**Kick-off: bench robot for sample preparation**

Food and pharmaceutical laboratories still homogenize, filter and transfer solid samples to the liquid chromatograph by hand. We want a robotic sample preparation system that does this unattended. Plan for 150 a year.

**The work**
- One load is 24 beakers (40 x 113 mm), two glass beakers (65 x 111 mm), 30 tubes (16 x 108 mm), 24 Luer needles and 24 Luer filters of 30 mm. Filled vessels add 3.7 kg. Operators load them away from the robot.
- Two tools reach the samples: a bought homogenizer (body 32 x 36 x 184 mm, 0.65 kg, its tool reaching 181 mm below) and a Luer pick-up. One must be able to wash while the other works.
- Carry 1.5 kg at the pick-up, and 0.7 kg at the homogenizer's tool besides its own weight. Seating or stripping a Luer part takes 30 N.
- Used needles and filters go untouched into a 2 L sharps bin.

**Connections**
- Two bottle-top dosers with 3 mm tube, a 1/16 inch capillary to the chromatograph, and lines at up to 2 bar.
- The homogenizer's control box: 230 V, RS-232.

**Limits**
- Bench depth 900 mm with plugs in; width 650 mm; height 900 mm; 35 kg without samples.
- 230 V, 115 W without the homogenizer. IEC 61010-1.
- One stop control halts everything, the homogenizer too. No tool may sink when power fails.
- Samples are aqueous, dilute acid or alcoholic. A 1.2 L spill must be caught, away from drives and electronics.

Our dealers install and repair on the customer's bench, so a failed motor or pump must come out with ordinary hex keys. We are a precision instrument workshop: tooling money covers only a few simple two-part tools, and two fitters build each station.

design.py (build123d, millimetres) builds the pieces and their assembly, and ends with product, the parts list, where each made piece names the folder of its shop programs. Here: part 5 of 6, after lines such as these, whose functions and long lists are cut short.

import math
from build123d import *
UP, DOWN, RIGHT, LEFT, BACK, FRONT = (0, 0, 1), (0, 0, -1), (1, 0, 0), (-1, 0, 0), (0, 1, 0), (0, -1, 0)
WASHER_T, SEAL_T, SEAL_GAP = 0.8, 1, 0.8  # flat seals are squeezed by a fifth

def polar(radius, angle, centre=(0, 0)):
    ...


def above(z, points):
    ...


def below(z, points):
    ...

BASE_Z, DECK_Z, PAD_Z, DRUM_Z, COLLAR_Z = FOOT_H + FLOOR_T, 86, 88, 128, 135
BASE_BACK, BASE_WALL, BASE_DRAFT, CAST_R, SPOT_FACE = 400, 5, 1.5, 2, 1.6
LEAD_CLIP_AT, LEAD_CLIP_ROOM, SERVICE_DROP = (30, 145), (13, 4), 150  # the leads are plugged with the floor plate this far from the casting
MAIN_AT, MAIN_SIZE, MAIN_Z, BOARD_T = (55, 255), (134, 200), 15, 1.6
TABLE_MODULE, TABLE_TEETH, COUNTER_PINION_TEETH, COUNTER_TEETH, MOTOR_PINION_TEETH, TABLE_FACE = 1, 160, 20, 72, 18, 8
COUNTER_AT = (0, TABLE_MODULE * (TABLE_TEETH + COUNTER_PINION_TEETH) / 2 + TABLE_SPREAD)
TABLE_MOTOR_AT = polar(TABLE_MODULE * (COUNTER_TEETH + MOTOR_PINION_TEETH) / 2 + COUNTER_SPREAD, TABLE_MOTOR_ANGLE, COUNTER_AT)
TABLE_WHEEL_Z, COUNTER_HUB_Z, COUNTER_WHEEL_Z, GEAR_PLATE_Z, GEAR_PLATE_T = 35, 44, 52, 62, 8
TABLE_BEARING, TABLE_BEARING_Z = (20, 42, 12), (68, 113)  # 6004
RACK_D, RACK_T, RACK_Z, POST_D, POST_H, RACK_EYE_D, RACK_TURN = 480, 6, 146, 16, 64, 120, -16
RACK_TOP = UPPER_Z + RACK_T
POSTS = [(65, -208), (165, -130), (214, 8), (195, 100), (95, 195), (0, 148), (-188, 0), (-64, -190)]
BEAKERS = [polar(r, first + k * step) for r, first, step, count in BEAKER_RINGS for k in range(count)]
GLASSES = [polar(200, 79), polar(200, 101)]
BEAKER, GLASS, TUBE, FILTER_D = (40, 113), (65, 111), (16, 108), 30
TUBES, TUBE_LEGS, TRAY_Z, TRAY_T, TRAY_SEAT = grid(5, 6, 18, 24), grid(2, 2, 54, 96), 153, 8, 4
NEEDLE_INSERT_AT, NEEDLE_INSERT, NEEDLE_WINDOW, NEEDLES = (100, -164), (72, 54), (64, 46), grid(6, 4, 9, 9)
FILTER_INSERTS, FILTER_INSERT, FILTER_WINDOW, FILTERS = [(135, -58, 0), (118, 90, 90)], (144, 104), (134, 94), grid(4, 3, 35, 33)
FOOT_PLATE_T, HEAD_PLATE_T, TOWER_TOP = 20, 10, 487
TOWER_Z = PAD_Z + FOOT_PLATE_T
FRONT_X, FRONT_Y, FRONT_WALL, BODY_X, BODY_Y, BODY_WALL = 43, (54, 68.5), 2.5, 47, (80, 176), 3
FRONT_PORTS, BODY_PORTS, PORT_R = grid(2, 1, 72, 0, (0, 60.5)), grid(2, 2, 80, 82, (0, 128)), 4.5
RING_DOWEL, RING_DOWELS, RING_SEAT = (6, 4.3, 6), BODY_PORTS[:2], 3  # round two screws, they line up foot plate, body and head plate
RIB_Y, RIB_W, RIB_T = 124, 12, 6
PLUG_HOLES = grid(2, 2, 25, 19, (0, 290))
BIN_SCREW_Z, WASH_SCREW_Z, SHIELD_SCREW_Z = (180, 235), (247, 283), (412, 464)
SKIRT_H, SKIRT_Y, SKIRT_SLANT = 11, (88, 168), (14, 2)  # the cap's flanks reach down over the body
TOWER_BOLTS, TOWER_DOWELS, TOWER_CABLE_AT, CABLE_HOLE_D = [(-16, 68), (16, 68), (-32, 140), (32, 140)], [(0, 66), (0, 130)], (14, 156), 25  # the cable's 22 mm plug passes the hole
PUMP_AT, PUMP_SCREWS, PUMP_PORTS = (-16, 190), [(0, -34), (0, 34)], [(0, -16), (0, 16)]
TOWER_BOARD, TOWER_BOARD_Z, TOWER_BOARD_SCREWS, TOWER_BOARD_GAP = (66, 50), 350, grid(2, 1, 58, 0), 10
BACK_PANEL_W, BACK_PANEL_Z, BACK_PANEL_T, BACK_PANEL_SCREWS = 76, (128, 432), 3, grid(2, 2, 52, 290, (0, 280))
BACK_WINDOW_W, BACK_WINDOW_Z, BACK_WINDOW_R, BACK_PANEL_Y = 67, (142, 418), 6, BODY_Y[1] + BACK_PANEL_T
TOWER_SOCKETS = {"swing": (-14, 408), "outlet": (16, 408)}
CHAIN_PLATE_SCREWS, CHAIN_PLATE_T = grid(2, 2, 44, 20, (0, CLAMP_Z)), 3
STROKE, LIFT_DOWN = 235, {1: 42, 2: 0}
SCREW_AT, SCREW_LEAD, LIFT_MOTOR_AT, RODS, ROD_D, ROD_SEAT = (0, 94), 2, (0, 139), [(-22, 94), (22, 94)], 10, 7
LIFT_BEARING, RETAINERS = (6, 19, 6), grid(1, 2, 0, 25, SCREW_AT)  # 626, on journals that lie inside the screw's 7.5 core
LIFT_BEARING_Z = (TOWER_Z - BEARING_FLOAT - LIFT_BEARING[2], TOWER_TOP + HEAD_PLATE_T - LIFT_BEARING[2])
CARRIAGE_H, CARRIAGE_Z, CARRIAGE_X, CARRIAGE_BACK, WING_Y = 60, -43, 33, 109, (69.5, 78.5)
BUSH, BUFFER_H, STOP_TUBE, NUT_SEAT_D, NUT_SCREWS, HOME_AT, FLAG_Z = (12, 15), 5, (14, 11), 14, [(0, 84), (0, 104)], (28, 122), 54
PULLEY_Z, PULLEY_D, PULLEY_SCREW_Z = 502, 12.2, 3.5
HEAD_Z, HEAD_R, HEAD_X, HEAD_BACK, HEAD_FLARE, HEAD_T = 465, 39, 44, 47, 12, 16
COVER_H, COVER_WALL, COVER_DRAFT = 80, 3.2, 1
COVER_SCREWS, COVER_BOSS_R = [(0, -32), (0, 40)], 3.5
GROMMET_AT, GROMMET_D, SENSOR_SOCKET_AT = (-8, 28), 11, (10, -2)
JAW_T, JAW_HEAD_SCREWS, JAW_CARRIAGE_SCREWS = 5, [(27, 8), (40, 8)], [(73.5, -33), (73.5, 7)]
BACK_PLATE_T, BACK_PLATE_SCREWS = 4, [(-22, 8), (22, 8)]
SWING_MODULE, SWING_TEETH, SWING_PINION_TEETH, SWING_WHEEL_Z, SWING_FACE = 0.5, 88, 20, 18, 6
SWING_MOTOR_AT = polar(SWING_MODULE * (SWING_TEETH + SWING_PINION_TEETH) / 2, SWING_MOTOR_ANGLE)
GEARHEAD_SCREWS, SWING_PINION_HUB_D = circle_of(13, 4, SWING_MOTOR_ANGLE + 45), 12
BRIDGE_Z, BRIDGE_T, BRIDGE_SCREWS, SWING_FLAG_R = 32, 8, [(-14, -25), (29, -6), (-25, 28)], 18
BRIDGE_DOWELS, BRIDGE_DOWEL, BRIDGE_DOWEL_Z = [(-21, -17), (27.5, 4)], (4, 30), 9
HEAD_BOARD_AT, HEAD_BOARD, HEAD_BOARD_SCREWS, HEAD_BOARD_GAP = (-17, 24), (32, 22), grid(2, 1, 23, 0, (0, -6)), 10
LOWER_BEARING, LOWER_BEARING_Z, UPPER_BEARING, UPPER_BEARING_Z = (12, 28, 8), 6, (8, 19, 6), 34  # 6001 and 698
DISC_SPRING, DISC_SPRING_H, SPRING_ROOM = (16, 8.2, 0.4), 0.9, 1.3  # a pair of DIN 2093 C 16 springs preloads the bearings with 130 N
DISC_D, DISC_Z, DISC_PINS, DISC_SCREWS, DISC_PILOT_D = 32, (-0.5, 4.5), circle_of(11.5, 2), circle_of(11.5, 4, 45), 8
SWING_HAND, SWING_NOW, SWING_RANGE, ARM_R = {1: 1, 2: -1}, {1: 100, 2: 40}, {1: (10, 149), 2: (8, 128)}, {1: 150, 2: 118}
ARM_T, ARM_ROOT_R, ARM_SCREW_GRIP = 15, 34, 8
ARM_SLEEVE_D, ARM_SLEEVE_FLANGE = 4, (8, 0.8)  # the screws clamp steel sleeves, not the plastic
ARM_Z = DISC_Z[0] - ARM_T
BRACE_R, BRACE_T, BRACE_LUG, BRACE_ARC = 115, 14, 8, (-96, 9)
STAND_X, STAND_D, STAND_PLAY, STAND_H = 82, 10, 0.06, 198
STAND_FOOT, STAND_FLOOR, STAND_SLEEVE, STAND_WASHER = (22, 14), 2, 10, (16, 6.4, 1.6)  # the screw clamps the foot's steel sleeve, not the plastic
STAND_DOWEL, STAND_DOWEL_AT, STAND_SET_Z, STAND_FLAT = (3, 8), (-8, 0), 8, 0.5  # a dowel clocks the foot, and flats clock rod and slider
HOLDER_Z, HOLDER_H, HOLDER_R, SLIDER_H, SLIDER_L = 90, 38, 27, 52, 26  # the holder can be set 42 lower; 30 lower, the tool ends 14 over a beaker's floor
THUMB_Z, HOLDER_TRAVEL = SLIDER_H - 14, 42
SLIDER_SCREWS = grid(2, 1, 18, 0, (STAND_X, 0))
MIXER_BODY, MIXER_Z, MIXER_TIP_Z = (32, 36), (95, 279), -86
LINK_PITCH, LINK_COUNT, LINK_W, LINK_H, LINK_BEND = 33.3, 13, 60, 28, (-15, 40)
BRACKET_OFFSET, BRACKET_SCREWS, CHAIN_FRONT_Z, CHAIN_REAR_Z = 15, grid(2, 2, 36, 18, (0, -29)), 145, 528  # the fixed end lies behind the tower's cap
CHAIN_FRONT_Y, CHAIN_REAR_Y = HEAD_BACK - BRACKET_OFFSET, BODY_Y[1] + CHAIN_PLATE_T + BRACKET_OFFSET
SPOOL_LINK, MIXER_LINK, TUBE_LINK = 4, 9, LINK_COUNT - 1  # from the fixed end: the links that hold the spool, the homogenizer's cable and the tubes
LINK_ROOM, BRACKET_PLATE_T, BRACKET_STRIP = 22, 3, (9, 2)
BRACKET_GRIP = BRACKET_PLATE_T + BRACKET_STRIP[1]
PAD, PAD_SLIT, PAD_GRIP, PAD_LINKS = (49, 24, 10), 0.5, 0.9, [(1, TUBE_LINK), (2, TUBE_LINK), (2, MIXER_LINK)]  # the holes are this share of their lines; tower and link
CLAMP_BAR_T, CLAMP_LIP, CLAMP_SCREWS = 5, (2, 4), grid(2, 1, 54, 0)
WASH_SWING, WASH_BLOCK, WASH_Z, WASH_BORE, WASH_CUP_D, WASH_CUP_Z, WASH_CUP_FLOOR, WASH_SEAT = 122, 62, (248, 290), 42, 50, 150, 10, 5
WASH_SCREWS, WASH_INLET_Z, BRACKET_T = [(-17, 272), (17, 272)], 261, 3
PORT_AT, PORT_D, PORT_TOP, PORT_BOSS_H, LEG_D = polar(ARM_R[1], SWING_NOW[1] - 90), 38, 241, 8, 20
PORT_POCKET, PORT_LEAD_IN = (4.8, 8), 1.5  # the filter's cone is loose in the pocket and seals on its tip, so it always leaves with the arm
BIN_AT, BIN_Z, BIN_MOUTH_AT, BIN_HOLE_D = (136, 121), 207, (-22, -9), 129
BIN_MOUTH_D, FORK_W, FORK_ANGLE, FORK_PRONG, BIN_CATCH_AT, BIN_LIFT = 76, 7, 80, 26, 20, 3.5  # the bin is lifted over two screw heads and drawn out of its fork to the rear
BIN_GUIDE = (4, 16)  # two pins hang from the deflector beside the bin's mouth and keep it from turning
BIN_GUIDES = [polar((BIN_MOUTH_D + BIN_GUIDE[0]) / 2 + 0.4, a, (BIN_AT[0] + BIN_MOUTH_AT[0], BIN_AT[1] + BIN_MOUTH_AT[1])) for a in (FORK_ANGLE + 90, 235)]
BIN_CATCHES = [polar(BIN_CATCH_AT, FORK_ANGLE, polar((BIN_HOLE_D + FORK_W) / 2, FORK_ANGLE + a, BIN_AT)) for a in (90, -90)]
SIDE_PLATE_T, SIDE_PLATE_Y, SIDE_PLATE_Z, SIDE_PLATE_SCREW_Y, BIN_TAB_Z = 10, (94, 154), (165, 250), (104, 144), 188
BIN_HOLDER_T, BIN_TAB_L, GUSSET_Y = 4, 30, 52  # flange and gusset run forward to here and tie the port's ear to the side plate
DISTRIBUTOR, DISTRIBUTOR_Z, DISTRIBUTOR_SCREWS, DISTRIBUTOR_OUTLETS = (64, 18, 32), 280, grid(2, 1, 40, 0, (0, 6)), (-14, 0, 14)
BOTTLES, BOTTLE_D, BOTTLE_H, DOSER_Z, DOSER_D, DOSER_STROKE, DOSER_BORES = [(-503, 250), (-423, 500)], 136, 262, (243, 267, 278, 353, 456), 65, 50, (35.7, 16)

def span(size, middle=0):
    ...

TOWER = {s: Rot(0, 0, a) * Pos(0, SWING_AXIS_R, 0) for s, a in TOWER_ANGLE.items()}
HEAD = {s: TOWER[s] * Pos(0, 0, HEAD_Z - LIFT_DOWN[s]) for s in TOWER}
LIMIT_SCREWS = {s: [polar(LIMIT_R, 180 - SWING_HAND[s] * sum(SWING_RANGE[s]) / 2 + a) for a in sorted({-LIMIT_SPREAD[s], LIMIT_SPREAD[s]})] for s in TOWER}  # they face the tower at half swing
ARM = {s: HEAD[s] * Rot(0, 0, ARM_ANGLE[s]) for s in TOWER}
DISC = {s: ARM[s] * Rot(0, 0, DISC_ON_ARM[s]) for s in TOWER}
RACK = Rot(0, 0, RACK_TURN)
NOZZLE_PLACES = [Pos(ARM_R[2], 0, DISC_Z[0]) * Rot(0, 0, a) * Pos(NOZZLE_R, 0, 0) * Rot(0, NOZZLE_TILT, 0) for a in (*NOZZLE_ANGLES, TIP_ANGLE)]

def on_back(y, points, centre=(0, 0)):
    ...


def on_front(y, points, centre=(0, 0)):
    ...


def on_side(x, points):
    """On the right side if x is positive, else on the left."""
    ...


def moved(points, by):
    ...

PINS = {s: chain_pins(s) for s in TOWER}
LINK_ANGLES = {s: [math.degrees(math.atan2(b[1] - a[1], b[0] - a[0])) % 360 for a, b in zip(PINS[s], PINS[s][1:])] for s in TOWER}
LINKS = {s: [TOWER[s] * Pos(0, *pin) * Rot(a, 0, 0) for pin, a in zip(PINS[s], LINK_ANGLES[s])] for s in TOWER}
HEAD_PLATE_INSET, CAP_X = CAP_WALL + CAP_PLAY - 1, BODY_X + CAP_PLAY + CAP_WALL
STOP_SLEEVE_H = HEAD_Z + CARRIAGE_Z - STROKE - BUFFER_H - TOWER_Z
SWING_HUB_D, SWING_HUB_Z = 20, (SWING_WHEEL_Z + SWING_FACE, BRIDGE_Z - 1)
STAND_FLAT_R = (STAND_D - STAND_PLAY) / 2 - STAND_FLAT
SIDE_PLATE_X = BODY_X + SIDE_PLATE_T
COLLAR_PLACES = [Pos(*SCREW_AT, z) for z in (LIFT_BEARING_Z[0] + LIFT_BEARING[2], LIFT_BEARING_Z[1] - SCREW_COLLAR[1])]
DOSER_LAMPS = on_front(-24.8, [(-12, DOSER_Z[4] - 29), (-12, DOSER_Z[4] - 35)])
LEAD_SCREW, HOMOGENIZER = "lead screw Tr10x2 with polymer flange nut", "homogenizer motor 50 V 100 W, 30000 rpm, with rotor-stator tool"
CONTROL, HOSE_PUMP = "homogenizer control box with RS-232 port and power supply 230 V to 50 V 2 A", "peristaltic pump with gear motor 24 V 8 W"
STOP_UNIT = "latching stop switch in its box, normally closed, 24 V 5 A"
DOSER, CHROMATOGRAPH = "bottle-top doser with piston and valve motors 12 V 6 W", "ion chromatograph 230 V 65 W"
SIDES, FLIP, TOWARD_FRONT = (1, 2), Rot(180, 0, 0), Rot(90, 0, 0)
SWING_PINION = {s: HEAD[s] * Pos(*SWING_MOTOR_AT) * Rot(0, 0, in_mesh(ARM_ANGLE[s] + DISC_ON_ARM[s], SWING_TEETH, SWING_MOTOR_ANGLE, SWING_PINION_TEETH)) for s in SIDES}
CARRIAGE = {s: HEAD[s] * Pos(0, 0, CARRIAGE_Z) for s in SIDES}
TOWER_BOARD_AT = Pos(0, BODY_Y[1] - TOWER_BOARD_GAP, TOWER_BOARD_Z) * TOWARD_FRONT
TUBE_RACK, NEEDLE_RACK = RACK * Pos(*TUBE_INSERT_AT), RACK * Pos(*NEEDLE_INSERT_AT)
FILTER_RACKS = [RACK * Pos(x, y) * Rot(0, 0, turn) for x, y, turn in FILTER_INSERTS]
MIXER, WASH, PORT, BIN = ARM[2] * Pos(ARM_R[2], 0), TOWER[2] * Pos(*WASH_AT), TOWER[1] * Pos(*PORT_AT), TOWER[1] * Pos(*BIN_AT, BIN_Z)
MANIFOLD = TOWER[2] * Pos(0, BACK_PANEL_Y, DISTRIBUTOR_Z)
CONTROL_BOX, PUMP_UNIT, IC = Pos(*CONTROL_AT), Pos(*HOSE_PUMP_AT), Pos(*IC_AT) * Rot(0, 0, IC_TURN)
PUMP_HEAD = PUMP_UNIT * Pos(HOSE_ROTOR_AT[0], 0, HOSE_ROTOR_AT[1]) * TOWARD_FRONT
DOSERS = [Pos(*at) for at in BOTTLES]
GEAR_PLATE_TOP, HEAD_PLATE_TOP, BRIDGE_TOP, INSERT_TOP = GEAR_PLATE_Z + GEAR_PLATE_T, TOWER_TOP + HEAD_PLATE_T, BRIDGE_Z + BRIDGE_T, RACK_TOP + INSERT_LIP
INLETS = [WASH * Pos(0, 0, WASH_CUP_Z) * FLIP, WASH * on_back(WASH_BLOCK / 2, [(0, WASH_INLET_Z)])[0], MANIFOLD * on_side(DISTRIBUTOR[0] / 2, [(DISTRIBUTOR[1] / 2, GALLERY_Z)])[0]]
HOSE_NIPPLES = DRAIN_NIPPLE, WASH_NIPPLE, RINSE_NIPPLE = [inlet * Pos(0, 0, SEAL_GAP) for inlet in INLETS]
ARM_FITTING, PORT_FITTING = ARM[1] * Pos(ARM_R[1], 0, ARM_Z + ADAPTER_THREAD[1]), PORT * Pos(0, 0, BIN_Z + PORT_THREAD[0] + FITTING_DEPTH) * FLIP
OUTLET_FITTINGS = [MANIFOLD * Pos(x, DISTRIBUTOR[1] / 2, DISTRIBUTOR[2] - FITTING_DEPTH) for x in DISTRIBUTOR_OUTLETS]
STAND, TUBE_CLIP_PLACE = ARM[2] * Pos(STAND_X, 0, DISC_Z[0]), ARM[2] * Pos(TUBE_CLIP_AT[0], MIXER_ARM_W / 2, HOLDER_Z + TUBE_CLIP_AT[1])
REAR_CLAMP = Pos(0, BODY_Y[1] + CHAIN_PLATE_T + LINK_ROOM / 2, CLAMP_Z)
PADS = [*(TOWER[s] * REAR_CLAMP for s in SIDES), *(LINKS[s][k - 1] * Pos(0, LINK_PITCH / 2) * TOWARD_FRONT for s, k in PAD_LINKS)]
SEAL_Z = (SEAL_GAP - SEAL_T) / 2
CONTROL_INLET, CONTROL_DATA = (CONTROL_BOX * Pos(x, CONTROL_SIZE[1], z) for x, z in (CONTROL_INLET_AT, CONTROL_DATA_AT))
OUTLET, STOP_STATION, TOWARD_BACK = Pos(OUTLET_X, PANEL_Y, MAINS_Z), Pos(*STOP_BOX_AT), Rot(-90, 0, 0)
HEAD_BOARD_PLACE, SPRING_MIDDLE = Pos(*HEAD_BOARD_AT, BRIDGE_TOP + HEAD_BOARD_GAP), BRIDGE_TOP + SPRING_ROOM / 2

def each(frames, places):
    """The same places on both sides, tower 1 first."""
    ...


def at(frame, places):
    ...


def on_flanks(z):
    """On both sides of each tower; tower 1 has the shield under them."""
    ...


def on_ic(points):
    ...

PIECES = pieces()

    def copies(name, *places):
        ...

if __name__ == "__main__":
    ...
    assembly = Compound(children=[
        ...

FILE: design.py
        *copies("Needle insert", NEEDLE_RACK * Pos(0, 0, RACK_TOP)),  # Needle insert
        *copies("Filter insert", [frame * Pos(0, 0, RACK_TOP) for frame in FILTER_RACKS]),  # Filter insert
        *copies("Beaker", at(RACK, above(RACK_Z + RACK_T, BEAKERS))),  # Beaker
        *copies("Glass beaker", at(RACK, above(RACK_Z + RACK_T, GLASSES))),  # Glass beaker
        *copies("Beaker lid", RACK * Pos(*GLASSES[0], RACK_Z + RACK_T + GLASS[1])),  # Beaker lid
        *copies("Sample tube", at(TUBE_RACK, above(TRAY_Z + TRAY_T - TRAY_SEAT, TUBES))),  # Sample tube
        *copies("Needle", at(NEEDLE_RACK, above(INSERT_TOP, NEEDLES))),  # Needle
        *copies("Cannula", at(NEEDLE_RACK, above(INSERT_TOP, NEEDLES))),  # Cannula
        *copies("Filter", *(at(frame, above(INSERT_TOP, FILTERS)) for frame in FILTER_RACKS)),  # Filter
        *copies("Foot plate", each(TOWER, [Pos(0, 0, PAD_Z)])),  # Foot plate
        *copies("Foot seal", each(TOWER, [Pos(0, 0, PAD_Z)])),  # Foot seal
        *copies("Tower dowel", each(TOWER, above(PAD_Z - 6, TOWER_DOWELS))),  # Tower dowel
        *copies("Tower bolt", each(TOWER, below(DECK_Z - BASE_WALL + SPOT_FACE, TOWER_BOLTS))),  # Tower bolt
        *copies("Cable bush", each(TOWER, [Pos(*TOWER_CABLE_AT, DECK_Z - BASE_WALL)])),  # Cable bush
        *copies("Tower front", each(TOWER, [Pos(0, 0, TOWER_Z)])),  # Tower front
        *copies("Tower body", each(TOWER, [Pos(0, 0, TOWER_Z)])),  # Tower body
        *copies("Ring dowel", each(TOWER, above(TOWER_Z - RING_SEAT, RING_DOWELS) + above(TOWER_TOP + RING_SEAT - RING_DOWEL[2], RING_DOWELS))),  # Ring dowel
        *copies("Foot plate screw", each(TOWER, below(PAD_Z + 4.5, FRONT_PORTS + BODY_PORTS))),  # Foot plate screw
        *copies("Blind plug", each(TOWER, on_front(FRONT_Y[0], PLUG_HOLES))),  # Blind plug
        *copies("Head plate", each(TOWER, [Pos(0, 0, TOWER_TOP)])),  # Head plate
        *copies("Head plate screw", each(TOWER, above(HEAD_PLATE_TOP, FRONT_PORTS + BODY_PORTS))),  # Head plate screw
        *copies("Tower cap", each(TOWER, [Pos(0, 0, TOWER_TOP - SKIRT_H)])),  # Tower cap
        *copies("Cap screw", each(TOWER, [on_side(x, [(RIB_Y, TOWER_TOP + HEAD_PLATE_T / 2)])[0] for x in span(2 * CAP_X)])),  # Cap screw
        *copies("Guide rod", each(TOWER, above(TOWER_Z - ROD_SEAT, RODS))),  # Guide rod
        *copies("Stop sleeve", each(TOWER, above(TOWER_Z, RODS))),  # Stop sleeve
        *copies("Buffer", each(TOWER, above(TOWER_Z + STOP_SLEEVE_H, RODS) + above(TOWER_TOP - BUFFER_H, RODS))),  # Buffer
        *copies("Lead screw", each(TOWER, [Pos(*SCREW_AT)])),  # Lead screw
        *copies("Screw collar", each(TOWER, COLLAR_PLACES)),  # Screw collar
        *copies("Lift bearing inner ring", each(TOWER, [Pos(*SCREW_AT, z) for z in LIFT_BEARING_Z])),  # Lift bearing inner ring
        *copies("Lift bearing outer ring", each(TOWER, [Pos(*SCREW_AT, z) for z in LIFT_BEARING_Z])),  # Lift bearing outer ring
        *copies("Retainer washer", each(TOWER, above(HEAD_PLATE_TOP, RETAINERS))),  # Retainer washer
        *copies("Retainer screw", each(TOWER, above(HEAD_PLATE_TOP + WASHER_T, RETAINERS))),  # Retainer screw
        *copies("Screw nut", each(TOWER, [Pos(*SCREW_AT, HEAD_PLATE_TOP)])),  # Screw nut
        *copies("Pulley", each(TOWER, above(PULLEY_Z, [SCREW_AT, LIFT_MOTOR_AT]))),  # Pulley
        *copies("Pulley set screw", each(TOWER, on_side(-7, [(y, PULLEY_Z + PULLEY_SCREW_Z) for _, y in (SCREW_AT, LIFT_MOTOR_AT)]))),  # Pulley set screw
        *copies("Belt", each(TOWER, [Pos(0, 0, PULLEY_Z)])),  # Belt
        *copies("Tower panel", each(TOWER, [Pos()])),  # Tower panel
        *copies("Tower panel screw", each(TOWER, on_back(BACK_PANEL_Y, BACK_PANEL_SCREWS))),  # Tower panel screw
        *copies("Membrane pump", each(TOWER, [Pos(PUMP_AT[0], BODY_Y[1], PUMP_AT[1])])),  # Membrane pump
        *copies("Pump screw", each(TOWER, on_back(BACK_PANEL_Y, PUMP_SCREWS, PUMP_AT))),  # Pump screw
        *copies("Tower board", each(TOWER, [TOWER_BOARD_AT])),  # Tower board
        *copies("Board spacer", each(TOWER, at(TOWER_BOARD_AT, above(-TOWER_BOARD_GAP, TOWER_BOARD_SCREWS)))),  # Board spacer
        *copies("Tower board screw", each(TOWER, at(TOWER_BOARD_AT, above(BOARD_T, TOWER_BOARD_SCREWS)))),  # Tower board screw
        *copies("Spacer screw", each(TOWER, on_back(BACK_PANEL_Y, TOWER_BOARD_SCREWS, (0, TOWER_BOARD_Z)))),  # Spacer screw
        *copies("Tower socket", each(TOWER, on_back(BACK_PANEL_Y, [TOWER_SOCKETS["swing"]]))),  # Tower socket
        *copies("Outlet socket", each(TOWER, on_back(BACK_PANEL_Y, [TOWER_SOCKETS["outlet"]]))),  # Outlet socket
        *copies("Carriage", each(CARRIAGE, [Pos()])),  # Carriage
        *copies("Bush", each(CARRIAGE, above(0, RODS) + above(CARRIAGE_H - BUSH[1], RODS))),  # Bush
        *copies("Lead nut", each(CARRIAGE, [Pos(*SCREW_AT)])),  # Lead nut
        *copies("Lead nut screw", each(CARRIAGE, below(-4, NUT_SCREWS))),  # Lead nut screw
        *copies("Lift flag", each(CARRIAGE, on_back(CARRIAGE_BACK - 6, [(HOME_AT[0], FLAG_Z)]))),  # Lift flag
        *copies("Right jaw", each(HEAD, [Pos()])),  # Right jaw
        *copies("Left jaw", each(HEAD, [Pos()])),  # Left jaw
        *copies("Jaw screw", each(HEAD, on_side(HEAD_X + JAW_T, JAW_CARRIAGE_SCREWS) + on_side(-HEAD_X - JAW_T, JAW_CARRIAGE_SCREWS))),  # Jaw screw
        *copies("Clamp screw", each(HEAD, on_side(-HEAD_X - JAW_T, JAW_HEAD_SCREWS)), at(HEAD[2], on_side(HEAD_X + JAW_T, JAW_HEAD_SCREWS))),  # Clamp screw
        *copies("Reinforcement", HEAD[1]),  # Reinforcement
        *copies("Long jaw screw", at(HEAD[1], on_side(HEAD_X + JAW_T + BRACE_LUG, JAW_HEAD_SCREWS))),  # Long jaw screw
        *copies("Swing base", each(HEAD, [Pos()])),  # Swing base
        *copies("Swing cover", each(HEAD, [Pos(0, 0, HEAD_T)])),  # Swing cover
        *copies("Cover screw", each(HEAD, below(6, COVER_SCREWS))),  # Cover screw
        *copies("Grommet", each(HEAD, [Pos(*GROMMET_AT, HEAD_T + COVER_H)])),  # Grommet
        *copies("Sensor socket", each(HEAD, [Pos(*SENSOR_SOCKET_AT, HEAD_T + COVER_H)])),  # Sensor socket
        *copies("Back plate", each(HEAD, [Pos()])),  # Back plate
        *copies("Back plate screw", each(HEAD, on_back(HEAD_BACK + BACK_PLATE_T, BACK_PLATE_SCREWS))),  # Back plate screw
        *copies("Bridge", each(HEAD, [Pos(0, 0, BRIDGE_Z)])),  # Bridge
        *copies("Bridge spacer", each(HEAD, above(HEAD_T, BRIDGE_SCREWS))),  # Bridge spacer
        *copies("Bridge screw", each(HEAD, above(BRIDGE_TOP, BRIDGE_SCREWS))),  # Bridge screw
        *copies("Bridge dowel", each(HEAD, above(BRIDGE_DOWEL_Z, BRIDGE_DOWELS))),  # Bridge dowel
        *copies("Head spacer", each(HEAD, above(BRIDGE_TOP, moved(HEAD_BOARD_SCREWS, HEAD_BOARD_AT)))),  # Head spacer
        *copies("Head board", each(HEAD, [HEAD_BOARD_PLACE])),  # Head board
        *copies("Head board screw", each(HEAD, at(HEAD_BOARD_PLACE, above(BOARD_T, HEAD_BOARD_SCREWS)))),  # Head board screw
        *copies("Swing motor", each(HEAD, [Pos(*SWING_MOTOR_AT, BRIDGE_TOP)])),  # Swing motor
        *copies("Swing motor output", each(SWING_PINION, [Pos(0, 0, BRIDGE_TOP)])),  # Swing motor output
        *copies("Gearhead screw", each(HEAD, below(BRIDGE_TOP - 4.5, moved(GEARHEAD_SCREWS, SWING_MOTOR_AT)))),  # Gearhead screw
        *copies("Swing pinion", each(SWING_PINION, [Pos()])),  # Swing pinion
        *copies("Swing set screw", each(SWING_PINION, on_side(0.5 - SWING_PINION_HUB_D / 2, [(0, sum(SWING_HUB_Z) / 2)]))),  # Swing set screw
        *copies("Lower bearing inner ring", each(HEAD, [Pos(0, 0, LOWER_BEARING_Z)])),  # Lower bearing inner ring
        *copies("Lower bearing outer ring", each(HEAD, [Pos(0, 0, LOWER_BEARING_Z)])),  # Lower bearing outer ring
        *copies("Upper bearing inner ring", each(HEAD, [Pos(0, 0, UPPER_BEARING_Z)])),  # Upper bearing inner ring
        *copies("Upper bearing outer ring", each(HEAD, [Pos(0, 0, UPPER_BEARING_Z)])),  # Upper bearing outer ring
        *copies("Swing shaft", each(DISC, [Pos()])),  # Swing shaft
        *copies("Swing wheel", each(DISC, [Pos()])),  # Swing wheel
        *copies("Wheel set screw", each(DISC, on_side(-SWING_HUB_D / 2, [(0, sum(SWING_HUB_Z) / 2)]))),  # Wheel set screw

        *copies("Swing flag", each(DISC, [Pos(SWING_FLAG_R, 0, SWING_WHEEL_Z + 1.5)])),  # Swing flag
        *copies("Disc spring", each(DISC, [Pos(0, 0, SPRING_MIDDLE - DISC_SPRING_H), Pos(0, 0, SPRING_MIDDLE + DISC_SPRING_H) * FLIP])),  # Disc spring
        *copies("Shaft washer", each(DISC, [Pos(0, 0, BRIDGE_TOP + SPRING_ROOM)])),  # Shaft washer
        *copies("Shaft screw", each(DISC, [Pos(0, 0, BRIDGE_TOP + SPRING_ROOM + 1)])),  # Shaft screw
        *copies("Drive pin", each(DISC, above(DISC_Z[0] - 4, DISC_PINS))),  # Drive pin
        *copies("Arm sleeve", each(DISC, below(DISC_Z[0] - ARM_SCREW_GRIP, DISC_SCREWS))),  # Arm sleeve
        *copies("Arm screw", each(DISC, below(DISC_Z[0] - ARM_SCREW_GRIP - ARM_SLEEVE_FLANGE[1], DISC_SCREWS))),  # Arm screw
        *copies("Limit screw", *(at(ARM[s], above(DISC_Z[0], LIMIT_SCREWS[s])) for s in SIDES)),  # Limit screw
        *copies("Chain plate", each(TOWER, [Pos()])),  # Chain plate
        *copies("Chain plate screw", each(TOWER, on_back(BODY_Y[1] + CHAIN_PLATE_T, CHAIN_PLATE_SCREWS))),  # Chain plate screw
        *copies("Wall nut", each(TOWER, on_front(BODY_Y[1] - BODY_WALL, CHAIN_PLATE_SCREWS)), at(TOWER[2], on_front(BODY_Y[1], DISTRIBUTOR_SCREWS, (0, DISTRIBUTOR_Z)))),  # Wall nut
        *copies("Rear bracket", each(TOWER, [Pos(0, CHAIN_REAR_Y, CHAIN_REAR_Z) * Rot(0, 0, 180)])),  # Rear bracket
        *copies("Front bracket", each(HEAD, [Pos(0, CHAIN_FRONT_Y, CHAIN_FRONT_Z)])),  # Front bracket
        *copies("Bracket screw", each(HEAD, on_front(HEAD_BACK - BRACKET_GRIP, BRACKET_SCREWS, (0, CHAIN_FRONT_Z))), each(TOWER, on_back(BODY_Y[1] + CHAIN_PLATE_T + BRACKET_GRIP, BRACKET_SCREWS, (0, CHAIN_REAR_Z)))),  # Bracket screw
        *copies("Chain link", LINKS[1], LINKS[2]),  # Chain link
        *copies("Clamp pad", PADS),  # Clamp pad
        *copies("Clamp spacer", each(TOWER, at(REAR_CLAMP, on_back(-LINK_ROOM / 2, CLAMP_SCREWS)))),  # Clamp spacer
        *copies("Clamp bar", each(TOWER, [REAR_CLAMP * Pos(0, LINK_ROOM / 2) * TOWARD_BACK])),  # Clamp bar
        *copies("Clamp bar screw", each(TOWER, at(REAR_CLAMP, on_back(LINK_ROOM / 2 + CLAMP_BAR_T, CLAMP_SCREWS)))),  # Clamp bar screw
        *copies("Holding coil", LINKS[1][SPOOL_LINK - 1]),  # Holding coil
        *copies("Transfer arm", ARM[1]),  # Transfer arm
        *copies("Luer adapter", ARM[1] * Pos(ARM_R[1], 0, ARM_Z)),  # Luer adapter
        *copies("Arm bush", ARM[1] * Pos(ARM_R[1], 0, ARM_Z)),  # Arm bush
        *copies("Nipple", ARM_FITTING, OUTLET_FITTINGS),  # Nipple
        *copies("Ferrule", ARM_FITTING, OUTLET_FITTINGS),  # Ferrule
        *copies("Capillary nipple", PORT_FITTING),  # Capillary nipple
        *copies("Capillary ferrule", PORT_FITTING),  # Capillary ferrule
        *copies("Hose nipple", HOSE_NIPPLES),  # Hose nipple
        *copies("Nipple seal", [inlet * Pos(0, 0, SEAL_Z) for inlet in INLETS]),  # Nipple seal
        *copies("Homogenizer arm", ARM[2]),  # Homogenizer arm
        *copies("Nozzle", at(ARM[2], NOZZLE_PLACES[:3])),  # Nozzle
        *copies("Solvent tip", ARM[2] * NOZZLE_PLACES[3]),  # Solvent tip
        *copies("Stand foot", STAND),  # Stand foot
        *copies("Stand dowel", STAND * Pos(*STAND_DOWEL_AT, -STAND_DOWEL[1] / 2)),  # Stand dowel
        *copies("Stand rod", STAND * Pos(0, 0, STAND_FLOOR) * Rot(0, 0, -90)),  # Stand rod
        *copies("Stand washer", STAND * Pos(0, 0, -STAND_SLEEVE) * FLIP),  # Stand washer
        *copies("Stand screw", STAND * Pos(0, 0, -STAND_SLEEVE - STAND_WASHER[2]) * FLIP),  # Stand screw
        *copies("Stand set screw", at(STAND, on_back(STAND_FLAT_R + 6, [(0, STAND_SET_Z)]))),  # Stand set screw
        *copies("Tube clip", TUBE_CLIP_PLACE),  # Tube clip
        *copies("Drive holder", ARM[2] * Pos(0, 0, HOLDER_Z)),  # Drive holder
        *copies("Slider", ARM[2] * Pos(0, 0, HOLDER_Z + HOLDER_H)),  # Slider
        *copies("Slider screw", at(ARM[2], below(HOLDER_Z, SLIDER_SCREWS))),  # Slider screw
        *copies("Holder set screw", at(MIXER, on_back(MIXER_BODY[1] / 2, [(0, HOLDER_Z + HOLDER_H / 2)]))),  # Holder set screw
        *copies("Homogenizer", MIXER),  # Homogenizer
        *copies("Homogenizer tube", MIXER),  # Homogenizer tube
        *copies("Homogenizer rotor", MIXER),  # Homogenizer rotor
        *copies("Keypad", MIXER),  # Keypad
        *copies("Display", MIXER),  # Display
        *copies("Shield", TOWER[1]),  # Shield
        *copies("Shield spacer", at(TOWER[1], [p for x in span(2 * BODY_X) for p in on_side(x, [(RIB_Y, z) for z in SHIELD_SCREW_Z])])),  # Shield spacer
        *copies("Thumb screw", on_flanks(SHIELD_SCREW_Z[1]), at(ARM[2], on_back(STAND_FLAT_R + 12, [(STAND_X, HOLDER_Z + HOLDER_H + THUMB_Z)]))),  # Thumb screw
        *copies("Shield stud", on_flanks(SHIELD_SCREW_Z[0])),  # Shield stud
        *copies("Wash bracket", TOWER[2]),  # Wash bracket
        *copies("Wash head", WASH),  # Wash head
        *copies("Wash cup", WASH),  # Wash cup
        *copies("Wash screw", at(TOWER[2], on_side(-BODY_X - BRACKET_T, [(RIB_Y, z) for z in WASH_SCREW_Z]))),  # Wash screw
        *copies("Wash head screw", at(WASH, on_back(WASH_BLOCK / 2 + BRACKET_T, WASH_SCREWS))),  # Wash head screw
        *copies("Distributor", MANIFOLD),  # Distributor
        *copies("Distributor screw", at(MANIFOLD, on_back(DISTRIBUTOR[1] + WASHER_T, DISTRIBUTOR_SCREWS))),  # Distributor screw
        *copies("Side plate", TOWER[1]),  # Side plate
        *copies("Side plate screw", at(TOWER[1], on_side(SIDE_PLATE_X, [(RIB_Y, z) for z in BIN_SCREW_Z]))),  # Side plate screw
        *copies("Bin holder", TOWER[1]),  # Bin holder
        *copies("Deflector", TOWER[1] * Pos(0, 0, SIDE_PLATE_Z[1])),  # Deflector
        *copies("Bin guide", at(TOWER[1], above(SIDE_PLATE_Z[1] + BRACKET_T - BIN_GUIDE[1], BIN_GUIDES))),  # Bin guide
        *copies("Bin catch", at(TOWER[1], above(BIN_Z, BIN_CATCHES))),  # Bin catch
        *copies("Station screw", at(TOWER[1], on_side(SIDE_PLATE_X + BIN_HOLDER_T, [(y, BIN_TAB_Z) for y in SIDE_PLATE_SCREW_Y]) + above(SIDE_PLATE_Z[1] + BRACKET_T, [(BODY_X + SIDE_PLATE_T / 2, y) for y in SIDE_PLATE_SCREW_Y]))),  # Station screw
        *copies("Luer port", PORT * Pos(0, 0, BIN_Z)),  # Luer port
        *copies("Port seal", PORT * Pos(0, 0, PORT_TOP + PORT_BOSS_H - PORT_POCKET[1])),  # Port seal
        *copies("Port leg", PORT),  # Port leg
        *copies("Bin block", PORT * Rot(0, 0, math.degrees(math.atan2(BIN_AT[1] - PORT_AT[1], BIN_AT[0] - PORT_AT[0])))),  # Bin block
        *copies("Sharps bin", BIN),  # Sharps bin
        *copies("Bin cap", BIN * Pos(0, 0, 24)),  # Bin cap
        *copies("Control case", CONTROL_BOX),  # Control case
        *copies("Control front", CONTROL_BOX),  # Control front
        *copies("Control switch", CONTROL_BOX * Pos(75, 0, 72)),  # Control switch
        *copies("Control socket", CONTROL_BOX * Pos(74, 1.5, 41) * TOWARD_FRONT),  # Control socket
        *copies("Control mains inlet", CONTROL_INLET),  # Control mains inlet
        *copies("Control data socket", CONTROL_DATA * TOWARD_BACK),  # Control data socket
        *copies("Hose pump case", PUMP_UNIT),  # Hose pump case
        *copies("Hose pump front", PUMP_UNIT),  # Hose pump front
        *copies("Hose rotor", PUMP_HEAD),  # Hose rotor
        *copies("Hose lever", PUMP_HEAD),  # Hose lever
        *copies("Hose holder", PUMP_HEAD),  # Hose holder
        *copies("Bottle", DOSERS),  # Bottle
        *copies("Doser nut", DOSERS),  # Doser nut
        *copies("Doser ring", DOSERS),  # Doser ring
        *copies("Doser shell", DOSERS),  # Doser shell
        *copies("Doser drive", DOSERS),  # Doser drive
        *copies("Doser lamp", *(at(frame, DOSER_LAMPS) for frame in DOSERS)),  # Doser lamp
        *copies("Large cylinder", DOSERS[0]),  # Large cylinder
        *copies("Large piston", DOSERS[0]),  # Large piston
        *copies("Small cylinder", DOSERS[1]),  # Small cylinder
        *copies("Small piston", DOSERS[1]),  # Small piston
        *copies("IC cabinet", IC),  # IC cabinet
        *copies("IC door pane", IC),  # IC door pane
        *copies("IC door foot", IC),  # IC door foot
        *copies("IC door head", IC),  # IC door head
        *copies("IC module panel", IC),  # IC module panel
        *copies("IC detector", IC),  # IC detector
        *copies("IC pump head", on_ic([(-102, 243), (-102, 106)])),  # IC pump head
        *copies("IC purge valve", on_ic([(-50, 203), (-48, 68), (-17, 126)])),  # IC purge valve
        *copies("IC injection valve", on_ic([(-9, 256)])),  # IC injection valve
        *copies("IC damper", on_ic([(6, 187), (8, 54)])),  # IC damper
        *copies("IC suppressor", on_ic([(5, 355)])),  # IC suppressor
        *copies("IC cassette", on_ic([(-79, 367)])),  # IC cassette
        *copies("IC filter", on_ic([(-15, 287), (-10, 160), (-100, 188)])),  # IC filter
        *copies("IC coil", on_ic([(-58, 152)])),  # IC coil
        *copies("IC lead-through", [IC * Pos(-166, -2.4, z) * Rot(0, 0, -8) * TOWARD_FRONT for z in (172, 193, 214)]),  # IC lead-through
        *copies("IC lamp", IC * Pos(-164, -2.7, 40) * Rot(0, 0, -8) * TOWARD_FRONT),  # IC lamp
    ])

    COPIES, PLACE = {}, {}
    for child in assembly.children:
        same = COPIES.setdefault(child.label, [])
        same.append(f"{child.label}-{len(same) + 1}")
        PLACE[same[-1]] = child.location

    def every(*names):
        return [c for name in names for c in COPIES[name]]

    def of(side, *names):
        """The copies on one tower: tower 1 has the first half of each."""
        return [c for name in names for half in [len(COPIES[name]) // 2] for c in COPIES[name][(side - 1) * half:side * half]]

    def some(name, *numbers):
        return [f"{name}-{n}" for n in numbers]

    def run(name, first, count):
        return some(name, *range(first, first + count))

    def point(frame, p=(0, 0, 0)):
        return [round(v, 3) for v in (frame * Pos(*p)).position]

    def way(frame, direction=UP):
        return [round(v, 5) for v in (frame * Pos(*direction)).position - frame.position]

    # ------------------------------------------------------------ bodies and joints

    LABWARE = every("Beaker", "Glass beaker", "Beaker lid", "Sample tube", "Needle", "Cannula", "Filter")
    bodies = {
        "base": ["Base-1"],
        "turntable": every("Spindle", "Table wheel", "Wheel screw", "Wheel dowel", "Index pin", "Key", "Platter", "Platter washer", "Platter bolt", "Rack pin", "Small rack pin", "Table bearing inner ring", "Inner spacer", "Lower deck", "Upper deck",
                           "Rack post", "Post screw", "Rack knob", "Knob stud", "Magnet", "Tube insert", "Tube tray", "Insert leg", "Leg screw", "Needle insert", "Filter insert") + run("Washer", 1, 4) + LABWARE,
        "countershaft": every("Counter pinion", "Counter wheel", "Counter set screw"),
        "table rotor": ["Motor rotor-3", "Table pinion-1", "Pinion set screw-1"],
        "homogenizer": ["Homogenizer rotor-1"],
        "hose pump": ["Hose rotor-1"],
    }
    on_carriage = {1: every("Reinforcement", "Long jaw screw") + some("Clamp screw", 1, 2), 2: run("Clamp screw", 3, 4)}
    on_arm = {1: ["Transfer arm-1", "Arm bush-1", "Luer adapter-1", "Ferrule-1", "Nipple-1", "Limit screw-1"],
              2: every("Homogenizer arm", "Nozzle", "Solvent tip", "Stand foot", "Stand dowel", "Stand rod", "Stand washer", "Stand screw", "Stand set screw", "Drive holder", "Tube clip", "Slider", "Slider screw",
                       "Holder set screw", "Homogenizer", "Homogenizer tube", "Keypad", "Display") + ["Thumb screw-5"] + some("Limit screw", 2, 3)}

    link_pads = {link: some("Clamp pad", 3 + k) for k, link in enumerate(PAD_LINKS)}

    def hinge(name, on, frame, p=(0, 0, 0), axis=UP, **more):
        return {"name": name, "type": "hinge", "on": on, "moves": name, "at": point(frame, p), "axis": way(frame, axis), **more}

    joints = [hinge("turntable", "base", Pos(0, 0, TABLE_BEARING_Z[1])), hinge("countershaft", "base", Pos(*COUNTER_AT, COUNTER_HUB_Z)), hinge("table rotor", "base", Pos(*TABLE_MOTOR_AT, GEAR_PLATE_TOP))]
    couples = [{"follows": "countershaft", "drive": "turntable", "ratio": -TABLE_TEETH / COUNTER_PINION_TEETH, "between": ["Counter pinion-1", "Table wheel-1"]},
               {"follows": "table rotor", "drive": "countershaft", "ratio": -COUNTER_TEETH / MOTOR_PINION_TEETH, "between": ["Table pinion-1", "Counter wheel-1"]}]
    drives = [{"joint": "turntable", "by": ["Motor stator-3", "Motor rotor-3"], "rated": 7, "peak": 11, "speed": 20}]  # 0.25 Nm running, 32:1
    loops, stops = [], []
    for s, size in zip(SIDES, ("Large", "Small")):
        pulleys, set_screws = of(s, "Pulley"), of(s, "Pulley set screw")
        bodies[f"lift {s}"] = of(s, "Carriage", "Bush", "Lead nut", "Lead nut screw", "Lift flag", "Right jaw", "Left jaw", "Jaw screw", "Swing base", "Swing cover", "Cover screw", "Grommet", "Sensor socket", "Back plate",
                                 "Back plate screw", "Bridge", "Bridge spacer", "Bridge screw", "Bridge dowel", "Head spacer", "Head board", "Head board screw", "Swing motor", "Gearhead screw",
                                 "Lower bearing outer ring", "Upper bearing outer ring", "Front bracket") \
            + on_carriage[s] + some("Light barrier", 2 + s) + run("Barrier screw", 3 + 2 * s, 2) + run("Bracket screw", 4 * s - 3, 4)
        bodies[f"lead screw {s}"] = of(s, "Lead screw", "Screw collar", "Lift bearing inner ring", "Screw nut") + [pulleys[0], set_screws[0]]
        bodies[f"lift rotor {s}"] = [f"Motor rotor-{s}", pulleys[1], set_screws[1]]
        bodies[f"swing {s}"] = of(s, "Swing shaft", "Swing wheel", "Wheel set screw", "Swing flag", "Disc spring", "Shaft washer", "Shaft screw", "Drive pin", "Arm sleeve", "Arm screw",
                                  "Lower bearing inner ring", "Upper bearing inner ring") + on_arm[s]
        bodies[f"swing pinion {s}"] = of(s, "Swing motor output", "Swing pinion", "Swing set screw")
        bodies[f"piston {s}"], bodies[f"valve {s}"] = [f"{size} piston-1"], [f"{size} cylinder-1"]
        # A lift has its whole stroke only with the rack off. The rack's code makes the controller end it at 182 or, over port, deflector, tubes and washing station, at the taught height.
        joints += [{"name": f"lift {s}", "type": "slide", "on": "base", "moves": f"lift {s}", "at": point(CARRIAGE[s], (*SCREW_AT, CARRIAGE_H / 2)), "axis": UP, "range": [LIFT_DOWN[s] - STROKE, LIFT_DOWN[s]]},
                   hinge(f"lead screw {s}", "base", TOWER[s], (*SCREW_AT, TOWER_TOP)), hinge(f"lift rotor {s}", "base", TOWER[s], (*LIFT_MOTOR_AT, TOWER_TOP)),
                   hinge(f"swing {s}", f"lift {s}", HEAD[s], (0, 0, LOWER_BEARING_Z), range=sorted(SWING_HAND[s] * (a - SWING_NOW[s]) for a in SWING_RANGE[s])),
                   hinge(f"swing pinion {s}", f"lift {s}", SWING_PINION[s], (0, 0, BRIDGE_TOP)),
                   {"name": f"piston {s}", "type": "slide", "on": "base", "moves": f"piston {s}", "at": point(DOSERS[s - 1], (0, 0, DOSER_Z[3])), "axis": UP, "range": [-DOSER_STROKE, 0]},
                   hinge(f"valve {s}", "base", DOSERS[s - 1], (0, 0, DOSER_Z[2]))]
        for k, link in enumerate(of(s, "Chain link")):
            bend = LINK_ANGLES[s][k] - ([90] + LINK_ANGLES[s])[k]
            bodies[f"chain {s} link {k + 1}"] = [link] + link_pads.get((s, k + 1), []) + (["Holding coil-1"] if (s, k + 1) == (1, SPOOL_LINK) else [])
            joints.append(hinge(f"chain {s} link {k + 1}", f"chain {s} link {k}" if k else "base", LINKS[s][k], axis=RIGHT, range=[round(a - bend, 1) for a in LINK_BEND]))
        loops.append({"between": [f"chain {s} link {LINK_COUNT}", f"lift {s}"], "at": point(TOWER[s], (0, *PINS[s][-1])), "axis": way(TOWER[s], RIGHT)})
        stops += [{"joint": f"lift {s}", "at": LIFT_DOWN[s] - STROKE, "between": [f"Carriage-{s}", of(s, "Buffer")[0]]}, {"joint": f"lift {s}", "at": LIFT_DOWN[s], "between": [f"Carriage-{s}", of(s, "Buffer")[2]]},
                  {"joint": f"piston {s}", "at": -DOSER_STROKE, "between": [f"{size} piston-1", f"{size} cylinder-1"]}, {"joint": f"piston {s}", "at": 0, "between": [f"{size} piston-1", f"Doser drive-{s}"]}]
        couples += [{"follows": f"lead screw {s}", "drive": f"lift {s}", "ratio": -360 / SCREW_LEAD, "between": [f"Lead screw-{s}", f"Lead nut-{s}"], "unit": True},
                    {"follows": f"lift rotor {s}", "drive": f"lead screw {s}", "between": pulleys[::-1], "belt": f"Belt-{s}"},
                    {"follows": f"swing pinion {s}", "drive": f"swing {s}", "ratio": -SWING_TEETH / SWING_PINION_TEETH, "between": [f"Swing pinion-{s}", f"Swing wheel-{s}"]}]
        drives += [{"joint": f"lift {s}", "by": [f"Motor stator-{s}", f"Motor rotor-{s}"], "rated": 85, "peak": 150, "speed": 25},  # at 0.6 A, 0.09 Nm at 750 rpm and 0.16 at most; screw 30% efficient and self-locking
                   {"joint": f"swing {s}", "by": [f"Swing motor-{s}", f"Swing motor output-{s}"], "rated": 1.4, "peak": 2.3, "speed": 55},  # 0.031 Nm at 565 rpm and 0.05 at most, 61.6:1, 75% efficient
                   {"joint": f"piston {s}", "by": [f"Doser drive-{s}", f"{size} piston-1"], "rated": 150, "peak": 200, "speed": 2.8},
                   {"joint": f"valve {s}", "by": [f"Doser drive-{s}", f"{size} cylinder-1"], "rated": 0.4, "peak": 0.6, "speed": 90}]
    joints += [hinge("homogenizer", "swing 2", MIXER, (0, 0, MIXER_Z[0])), hinge("hose pump", "base", PUMP_HEAD)]
    drives += [{"joint": "homogenizer", "by": ["Homogenizer-1", "Homogenizer rotor-1"], "rated": 0.025, "peak": 0.05, "speed": 180000},
               {"joint": "hose pump", "by": ["Hose pump case-1", "Hose rotor-1"], "rated": 0.4, "peak": 0.8, "speed": 720}]

    def joined(firsts, seconds, how):
        """Each of firsts with its share of seconds."""
        return [[a, seconds[k * len(seconds) // len(firsts)], how] for k, a in enumerate(firsts)]

    # Set screws in metal, the lead screws' nuts, the counter stud, the stand's screw and the platter bolt are locked with thread adhesive, the knob's stud with epoxy. The magnets are glued in with their north poles down.
    joins = [j for first, second, how in (
        ("Foot", "Floor plate", "glue"), ("Standoff", "Floor plate", "press"), ("Earth stud", "Floor plate", "press"), ("Panel nut", "Floor plate", "press"), ("Mains inlet", "Rear panel", "snap"), ("Mains outlet", "Rear panel", "snap"),
        ("Stop socket", "Rear panel", "snap"), ("Serial socket", "Rear panel", "snap"), ("Outlet socket", "Tower panel", "snap"), ("Small rack pin", "Platter", "press"), ("Bridge dowel", "Swing base", "press"),
        ("Bin guide", "Deflector", "press"), ("Port seal", "Luer port", "press"), ("Arm bush", "Transfer arm", "press"), ("Stand foot", "Homogenizer arm", "press"), ("Stand dowel", "Stand foot", "press"),
        ("Lead clip", "Base", "glue"), ("Tube clip", "Drive holder", "glue"),
        ("Panel socket", "Rear panel", "snap"), ("Tower socket", "Tower panel", "snap"), ("Drip pan", "Rail", "rests"), ("Wheel dowel", "Spindle", "press"),
        ("Table bearing inner ring", "Spindle", "press"), ("Index pin", "Table wheel", "press"), ("Key", "Spindle", "press"), ("Rack pin", "Platter", "press"),
        ("Magnet", "Lower deck", "glue"), ("Tube insert", "Upper deck", "rests"), ("Needle insert", "Upper deck", "rests"), ("Filter insert", "Upper deck", "rests"), ("Beaker", "Lower deck", "rests"),
        ("Glass beaker", "Lower deck", "rests"), ("Beaker lid", "Glass beaker", "rests"), ("Sample tube", "Tube tray", "rests"), ("Needle", "Needle insert", "rests"), ("Filter", "Filter insert", "rests"),
        ("Tower dowel", "Foot plate", "press"), ("Cable bush", "Base", "press"), ("Blind plug", "Tower front", "snap"), ("Guide rod", "Foot plate", "press"), ("Bush", "Carriage", "press"),
        ("Lift flag", "Carriage", "press"), ("Grommet", "Swing cover", "snap"), ("Sensor socket", "Swing cover", "snap"), ("Lower bearing outer ring", "Swing base", "press"),
        ("Upper bearing outer ring", "Bridge", "press"), ("Lower bearing inner ring", "Swing shaft", "press"), ("Swing flag", "Swing wheel", "press"),
        ("Drive pin", "Swing shaft", "press"), ("Nozzle", "Homogenizer arm", "snap"), ("Solvent tip", "Homogenizer arm", "press"), ("Wash cup", "Wash head", "glue"), ("Sharps bin", "Bin holder", "rests"),
        ("Bin block", "Port leg", "press"), ("Sharps bin", "Bin block", "rests"),
    ) for j in joined(every(first), every(second), how)]
    sockets = every("Tower socket") + ["Outlet socket-2"] + some("Panel socket", 2, 3) + every("Serial socket", "Stop socket", "Mains outlet", "Control mains inlet", "Control data socket")
    joins += joined(every("Plug", "Stop plug", "Cord plug", "Data plug"), sockets, "press") + [["Holding coil-1", f"Chain link-{SPOOL_LINK}", "snap"]]
    joins += joined(every("Arm sleeve"), every("Transfer arm", "Homogenizer arm"), "press")
    for s in SIDES:
        joins += joined(of(s, "Ring dowel"), of(s, "Foot plate", "Head plate"), "press")
        joins += joined(of(s, "Buffer"), 2 * of(s, "Guide rod"), "press")
        joins.append([of(s, "Lift bearing inner ring")[0], f"Lead screw-{s}", "press"])  # the upper ring is clamped by the nut; both outer rings have a sliding fit
    joins += [[pad, of(s, "Chain link")[k - 1], "press"] for (s, k), pads in link_pads.items() for pad in pads]  # squeezed between the link's sides and crossbars

    # ------------------------------------------------------------ order of assembly

    def put(names, direction=UP, travel=60, frame=Pos()):
        return [{"put": names, "from": way(frame, direction), "travel": travel}]

    def along(names, travel=40):
        """Each copy comes in along its own axis."""
        ways = {}
        for name in names:
            ways.setdefault(tuple(way(PLACE[name])), []).append(name)
        return [{"put": same, "from": list(direction), "travel": travel} for direction, same in ways.items()]

    def group(name, first, steps):
        return [{"group": name, "steps": [{"put": first}, *steps]}]

    def rings(name, number):
        return some(f"{name} inner ring", number) + some(f"{name} outer ring", number)

    def in_turn(numbers, *names, travel=40):
        """The pieces of a stack one after the other, in each of the places with these numbers."""
        return [step for name in names for step in along(some(name, *numbers), travel)]

    def chain_steps(s):
        """The lines are pressed into a pad's slits before the link's crossbar is snapped shut."""
        steps = []
        for k, link in enumerate(of(s, "Chain link")):
            steps += [{"put": [link], "in_place": "opened"}] + [step for pad in link_pads.get((s, k + 1), []) for step in put([pad], BACK, 45, LINKS[s][k])]
        return steps + put(some("Clamp pad", s), BACK, 30, TOWER[s]) + along(of(s, "Clamp spacer")) + along(of(s, "Clamp bar")) + along(of(s, "Clamp bar screw"))

    def tower_steps(s):
        frame, buffers, bushes, dowels, collars = TOWER[s], of(s, "Buffer"), of(s, "Bush"), of(s, "Ring dowel"), of(s, "Screw collar")
        return [
            *group(f"carriage {s}", of(s, "Carriage"), put(bushes[:2], DOWN) + put(bushes[2:]) + along(of(s, "Lift flag")) + put(of(s, "Lead screw", "Lead nut"), DOWN, 450) + along(of(s, "Lead nut screw"))
                   + put(collars[:1], DOWN) + put(rings("Lift bearing", 2 * s - 1), DOWN)),
            *group(f"tower board {s}", of(s, "Tower board"), put(of(s, "Board spacer"), BACK, 30, frame) + along(of(s, "Tower board screw"))),
            *group(f"tower panel {s}", of(s, "Tower panel"), put(of(s, "Membrane pump"), FRONT, 60, frame) + along(of(s, "Pump screw")) + put([f"@tower board {s}"], FRONT, 60, frame) + along(of(s, "Spacer screw", "Tower socket", "Outlet socket"))
                   + (put(["Distributor-1"], BACK, 40, frame) + along(some("Washer", 5, 6)) + along(every("Distributor screw")) + along(some("Wall nut", 9, 10))
                      + in_turn([3], "Nipple seal", "Hose nipple") + in_turn([2, 3, 4], "Ferrule", "Nipple") if s == 2 else [])),
            *group(f"tower shell {s}", of(s, "Tower body"), put(of(s, "Chain plate"), BACK, 40, frame) + along(of(s, "Chain plate screw")) + along(run("Wall nut", 4 * s - 3, 4), 110)),
            *group(f"tower head {s}", of(s, "Head plate"), put(dowels[2:], DOWN) + put(some("Motor stator", s) + some("Motor rotor", s), DOWN) + along(of(s, "Lift motor screw")) + put(some("Light barrier", s), DOWN)
                   + along(run("Barrier screw", 2 * s - 1, 2))),
            *group(f"tower {s}", of(s, "Foot plate"), put(of(s, "Tower dowel"), DOWN) + put(dowels[:2]) + put(of(s, "Guide rod")) + put(of(s, "Stop sleeve"), UP, 420) + put(buffers[:2], UP, 340)
                   + put([f"@carriage {s}"], UP, 420) + put(buffers[2:]) + put([f"@tower shell {s}"], UP, 440) + put(of(s, "Tower front"), FRONT, 60, frame) + along(of(s, "Foot plate screw", "Blind plug"))
                   + put([f"@tower head {s}"], UP, 80) + along(of(s, "Head plate screw")) + put(collars[1:]) + put(rings("Lift bearing", 2 * s)) + put(of(s, "Retainer washer"))
                   + along(of(s, "Retainer screw", "Screw nut")) + put(of(s, "Pulley")) + along(of(s, "Pulley set screw")) + [{"put": of(s, "Belt"), "in_place": "wound"}]  # laid over the flanges while the motor stands forward in its slots
                   + put(of(s, "Tower cap"), UP, 80) + along(of(s, "Cap screw")) + put([f"@tower panel {s}"], BACK, 60, frame) + along(of(s, "Tower panel screw"))
                   + put(of(s, "Right jaw"), RIGHT, 40, frame) + put(of(s, "Left jaw"), LEFT, 40, frame) + along(of(s, "Jaw screw"))),
            *group(f"bridge {s}", of(s, "Bridge"), put(rings("Upper bearing", s)) + put(of(s, "Swing motor", "Swing motor output")) + along(of(s, "Gearhead screw")) + put(of(s, "Swing pinion"), DOWN) + along(of(s, "Swing set screw"))
                   + put(some("Light barrier", 2 + s)) + along(run("Barrier screw", 3 + 2 * s, 2)) + along(of(s, "Head spacer"))),
            *group(f"drive disc {s}", of(s, "Swing shaft"), put(of(s, "Drive pin"), DOWN)),
            *group(f"cover {s}", of(s, "Swing cover"), put(of(s, "Sensor socket"))),
            *group(f"swing head {s}", of(s, "Swing base"), put(rings("Lower bearing", s), DOWN) + put([f"@drive disc {s}"], DOWN) + put(of(s, "Swing wheel")) + along(of(s, "Wheel set screw")) + put(of(s, "Swing flag"))
                   + put(of(s, "Bridge dowel", "Bridge spacer")) + put([f"@bridge {s}"]) + [step for c in of(s, "Disc spring", "Shaft washer") for step in put([c], UP, 70)]
                   + along(of(s, "Shaft screw", "Bridge screw"), 80) + put(of(s, "Head board")) + along(of(s, "Head board screw"))
                   + put([f"@cover {s}"], UP, 100) + along(of(s, "Cover screw")) + put(of(s, "Grommet")) + put(of(s, "Back plate"), BACK, 40, frame) + along(of(s, "Back plate screw"))
                   + put(of(s, "Front bracket"), UP, 60) + along(run("Bracket screw", 4 * s - 3, 4), 90)),
            *group(f"column {s}", [f"@tower {s}"], put([f"@swing head {s}"], FRONT, 120, frame) + (put(every("Reinforcement"), DOWN, 80) if s == 1 else []) + along([c for c in on_carriage[s] if "screw" in c], 70)
                   + put(of(s, "Rear bracket"), BACK, 40, frame) + along(run("Bracket screw", 5 + 4 * s, 4)) + chain_steps(s) + along(some("Thumb screw", 3, 4) + of(s, "Shield stud") if s == 2 else [])
                   + put(of(s, "Foot seal"), DOWN, 20)),
            *put([f"@column {s}"], UP, 60), *along(of(s, "Tower bolt"), 100), *put(of(s, "Cable bush"), DOWN, 100),
        ]

    def unit(name):
        return [c for piece, (_, entry) in PIECES.items() if entry.get("bought") == name for c in COPIES[piece]]

    order = [
        {"put": ["Base-1"]},
        *group("counter gear", ["Counter pinion-1"], put(["Counter wheel-1"]) + along(["Counter set screw-1"])),
        *group("spindle", ["Spindle-1"], along(["Wheel dowel-1"]) + put(["Table wheel-1"], DOWN) + along(run("Washer", 1, 4)) + along(every("Wheel screw")) + put(["Index pin-1"], UP, 120)),
        *group("table drive", ["Spindle housing-1"], put(rings("Table bearing", 2), DOWN, 80) + put(["Bearing spacer-1", "Inner spacer-1"], DOWN) + put(rings("Table bearing", 1), DOWN) + put(["Gear plate-1"], DOWN) + along(every("Gear plate screw"))
               + put(["Motor stator-3", "Motor rotor-3"], UP, 90) + along(every("Motor screw")) + put(["Table pinion-1"], DOWN) + along(["Pinion set screw-1"], 20) + put(["Light barrier-5"], DOWN)
               + along(run("Barrier screw", 9, 2)) + put(["@counter gear"], DOWN) + along(["Counter stud-1"], 60) + put(["@spindle"], DOWN, 130) + put(["Key-1"], RIGHT, 80, RACK)),
        *put(["@table drive"], DOWN, 160), *along(every("Housing screw")),
        *group("platter", ["Platter-1"], put(every("Rack pin", "Small rack pin"))), *put(["@platter"]), *put(["Platter washer-1"]), *along(["Platter bolt-1"]),
        *group("code reader", ["Code cover-1"], put(["Code board-1"], DOWN) + along(every("Code board screw")) + along(every("Code board nut"))), *put(["@code reader"]), *along(every("Code cover screw")),
        *put(["Rail-1"], UP, 90), *put(every("Rail spacer"), UP, 70), *along(every("Rail screw")),
        *tower_steps(1), *tower_steps(2), *in_turn([5], "Earth washer", "Ring terminal", travel=100), *along(["Earth screw-1"], 100), *along(["Lead clip-1"], 100),
        *group("chassis", ["Floor plate-1"], put(every("Standoff", "Earth stud", "Panel nut"), DOWN) + in_turn([1, 2, 3, 4], "Earth washer", "Ring terminal", "Earth nut") + put(["Power supply-1"]) + along(every("Supply screw"))
               + put(["Relay-1"]) + along(every("Relay screw")) + put(["Main board-1"])
               + along(every("Main board screw")) + put(["Rear panel-1"], UP, 80) + along(every("Panel screw"), 80) + put(every("Mains inlet", "Mains outlet", "Stop socket", "Serial socket", "Panel socket"), BACK)),
        *put(["@chassis"], DOWN, SERVICE_DROP), *along(every("Floor screw")), *put(every("Foot"), DOWN, 20),

        {"put": ["Drip pan-1"], "path": [[0, 0, 80], [0, -560, 0]]},
        *put(["Side plate-1"], RIGHT, 60, TOWER[1]), *along(every("Side plate screw")), *put(["Bin holder-1"], RIGHT, 60, TOWER[1]), *along(some("Station screw", 1, 2)), *along(every("Bin catch")),
        *group("port", ["Luer port-1"], put(["Port seal-1"]) + in_turn([1], "Capillary ferrule", "Capillary nipple")), *put(["@port"]), *put(["Port leg-1"], DOWN, 40), *put(["Bin block-1"], DOWN, 40),
        *group("deflector", ["Deflector-1"], put(every("Bin guide"))), *put(["@deflector"]), *along(some("Station screw", 3, 4)),
        *group("washing station", ["Wash head-1"], put(["Wash cup-1"], DOWN) + in_turn([1, 2], "Nipple seal", "Hose nipple") + put(["Wash bracket-1"], BACK, 40, TOWER[2]) + along(every("Wash head screw"))),
        *put(["@washing station"], LEFT, 100, TOWER[2]), *along(every("Wash screw"), 100),
        *along(every("Plug", "Stop plug") + ["Cord plug-1"]), *put(["Holding coil-1"], DOWN, 30, LINKS[1][SPOOL_LINK - 1]),
        *group("transfer arm", ["Transfer arm-1"], put(["Arm bush-1"]) + put(["Luer adapter-1"], DOWN) + in_turn([1], "Ferrule", "Nipple", "Limit screw") + along(of(1, "Arm sleeve"))),
        *group("holder", ["Drive holder-1"], put(["Slider-1"]) + along(every("Slider screw"), 60) + put(["Tube clip-1"], BACK, 20, ARM[2])),
        *group("stand", ["Stand foot-1"], put(["Stand dowel-1"], DOWN) + along(["Stand rod-1"]) + along(["Stand set screw-1"])),
        *group("homogenizer arm", ["Homogenizer arm-1"], along(some("Limit screw", 2, 3) + of(2, "Arm sleeve") + every("Nozzle", "Solvent tip")) + put(["@stand"]) + in_turn([1], "Stand washer", "Stand screw")),
        *put(["@transfer arm"], DOWN, 40), *put(["@homogenizer arm"], DOWN, 40), *along(every("Arm screw")),
        *put(["@holder"], UP, 130), *along(["Thumb screw-5"]), *put(unit(HOMOGENIZER), UP, 320), *along(["Holder set screw-1"]),
        *group("tube rack", ["Tube tray-1"], put(every("Insert leg")) + along(run("Leg screw", 1, 4)) + put(["Tube insert-1"]) + along(run("Leg screw", 5, 4))),
        *group("rack", ["Lower deck-1"], put(every("Magnet"), DOWN) + put(every("Rack post")) + along(run("Post screw", 1, len(POSTS))) + put(["Upper deck-1"])
               + along(run("Post screw", len(POSTS) + 1, len(POSTS))) + put(["@tube rack"], UP, 90) + put(every("Needle insert", "Filter insert"))
               + put(every("Beaker", "Glass beaker", "Sample tube", "Filter"), UP, 130) + put(every("Needle", "Cannula"), UP, 70) + put(["Beaker lid-1"])),
        {"put": ["@rack"], "path": [[0, 0, 20], [0, -560, 0]]},
        *group("knob", ["Rack knob-1"], put(["Knob stud-1"], DOWN)), *put(["@knob"], UP, 100),
        *along(every("Shield spacer"), 15), *put(["Shield-1"], UP, 480), *along(some("Thumb screw", 1, 2) + of(1, "Shield stud"), 14),
        {"put": unit("sharps bin 2 L"), "path": [[0, 0, BIN_LIFT], [200 * v for v in way(TOWER[1], (*polar(1, FORK_ANGLE), 0))]]},
        *put(unit(CONTROL)), *along(["Cord plug-2", "Data plug-1"]), *put(unit(STOP_UNIT)), *put(unit(HOSE_PUMP)), *put(every("Bottle")), *put(unit(DOSER)), *put(unit(CHROMATOGRAPH)),
    ]
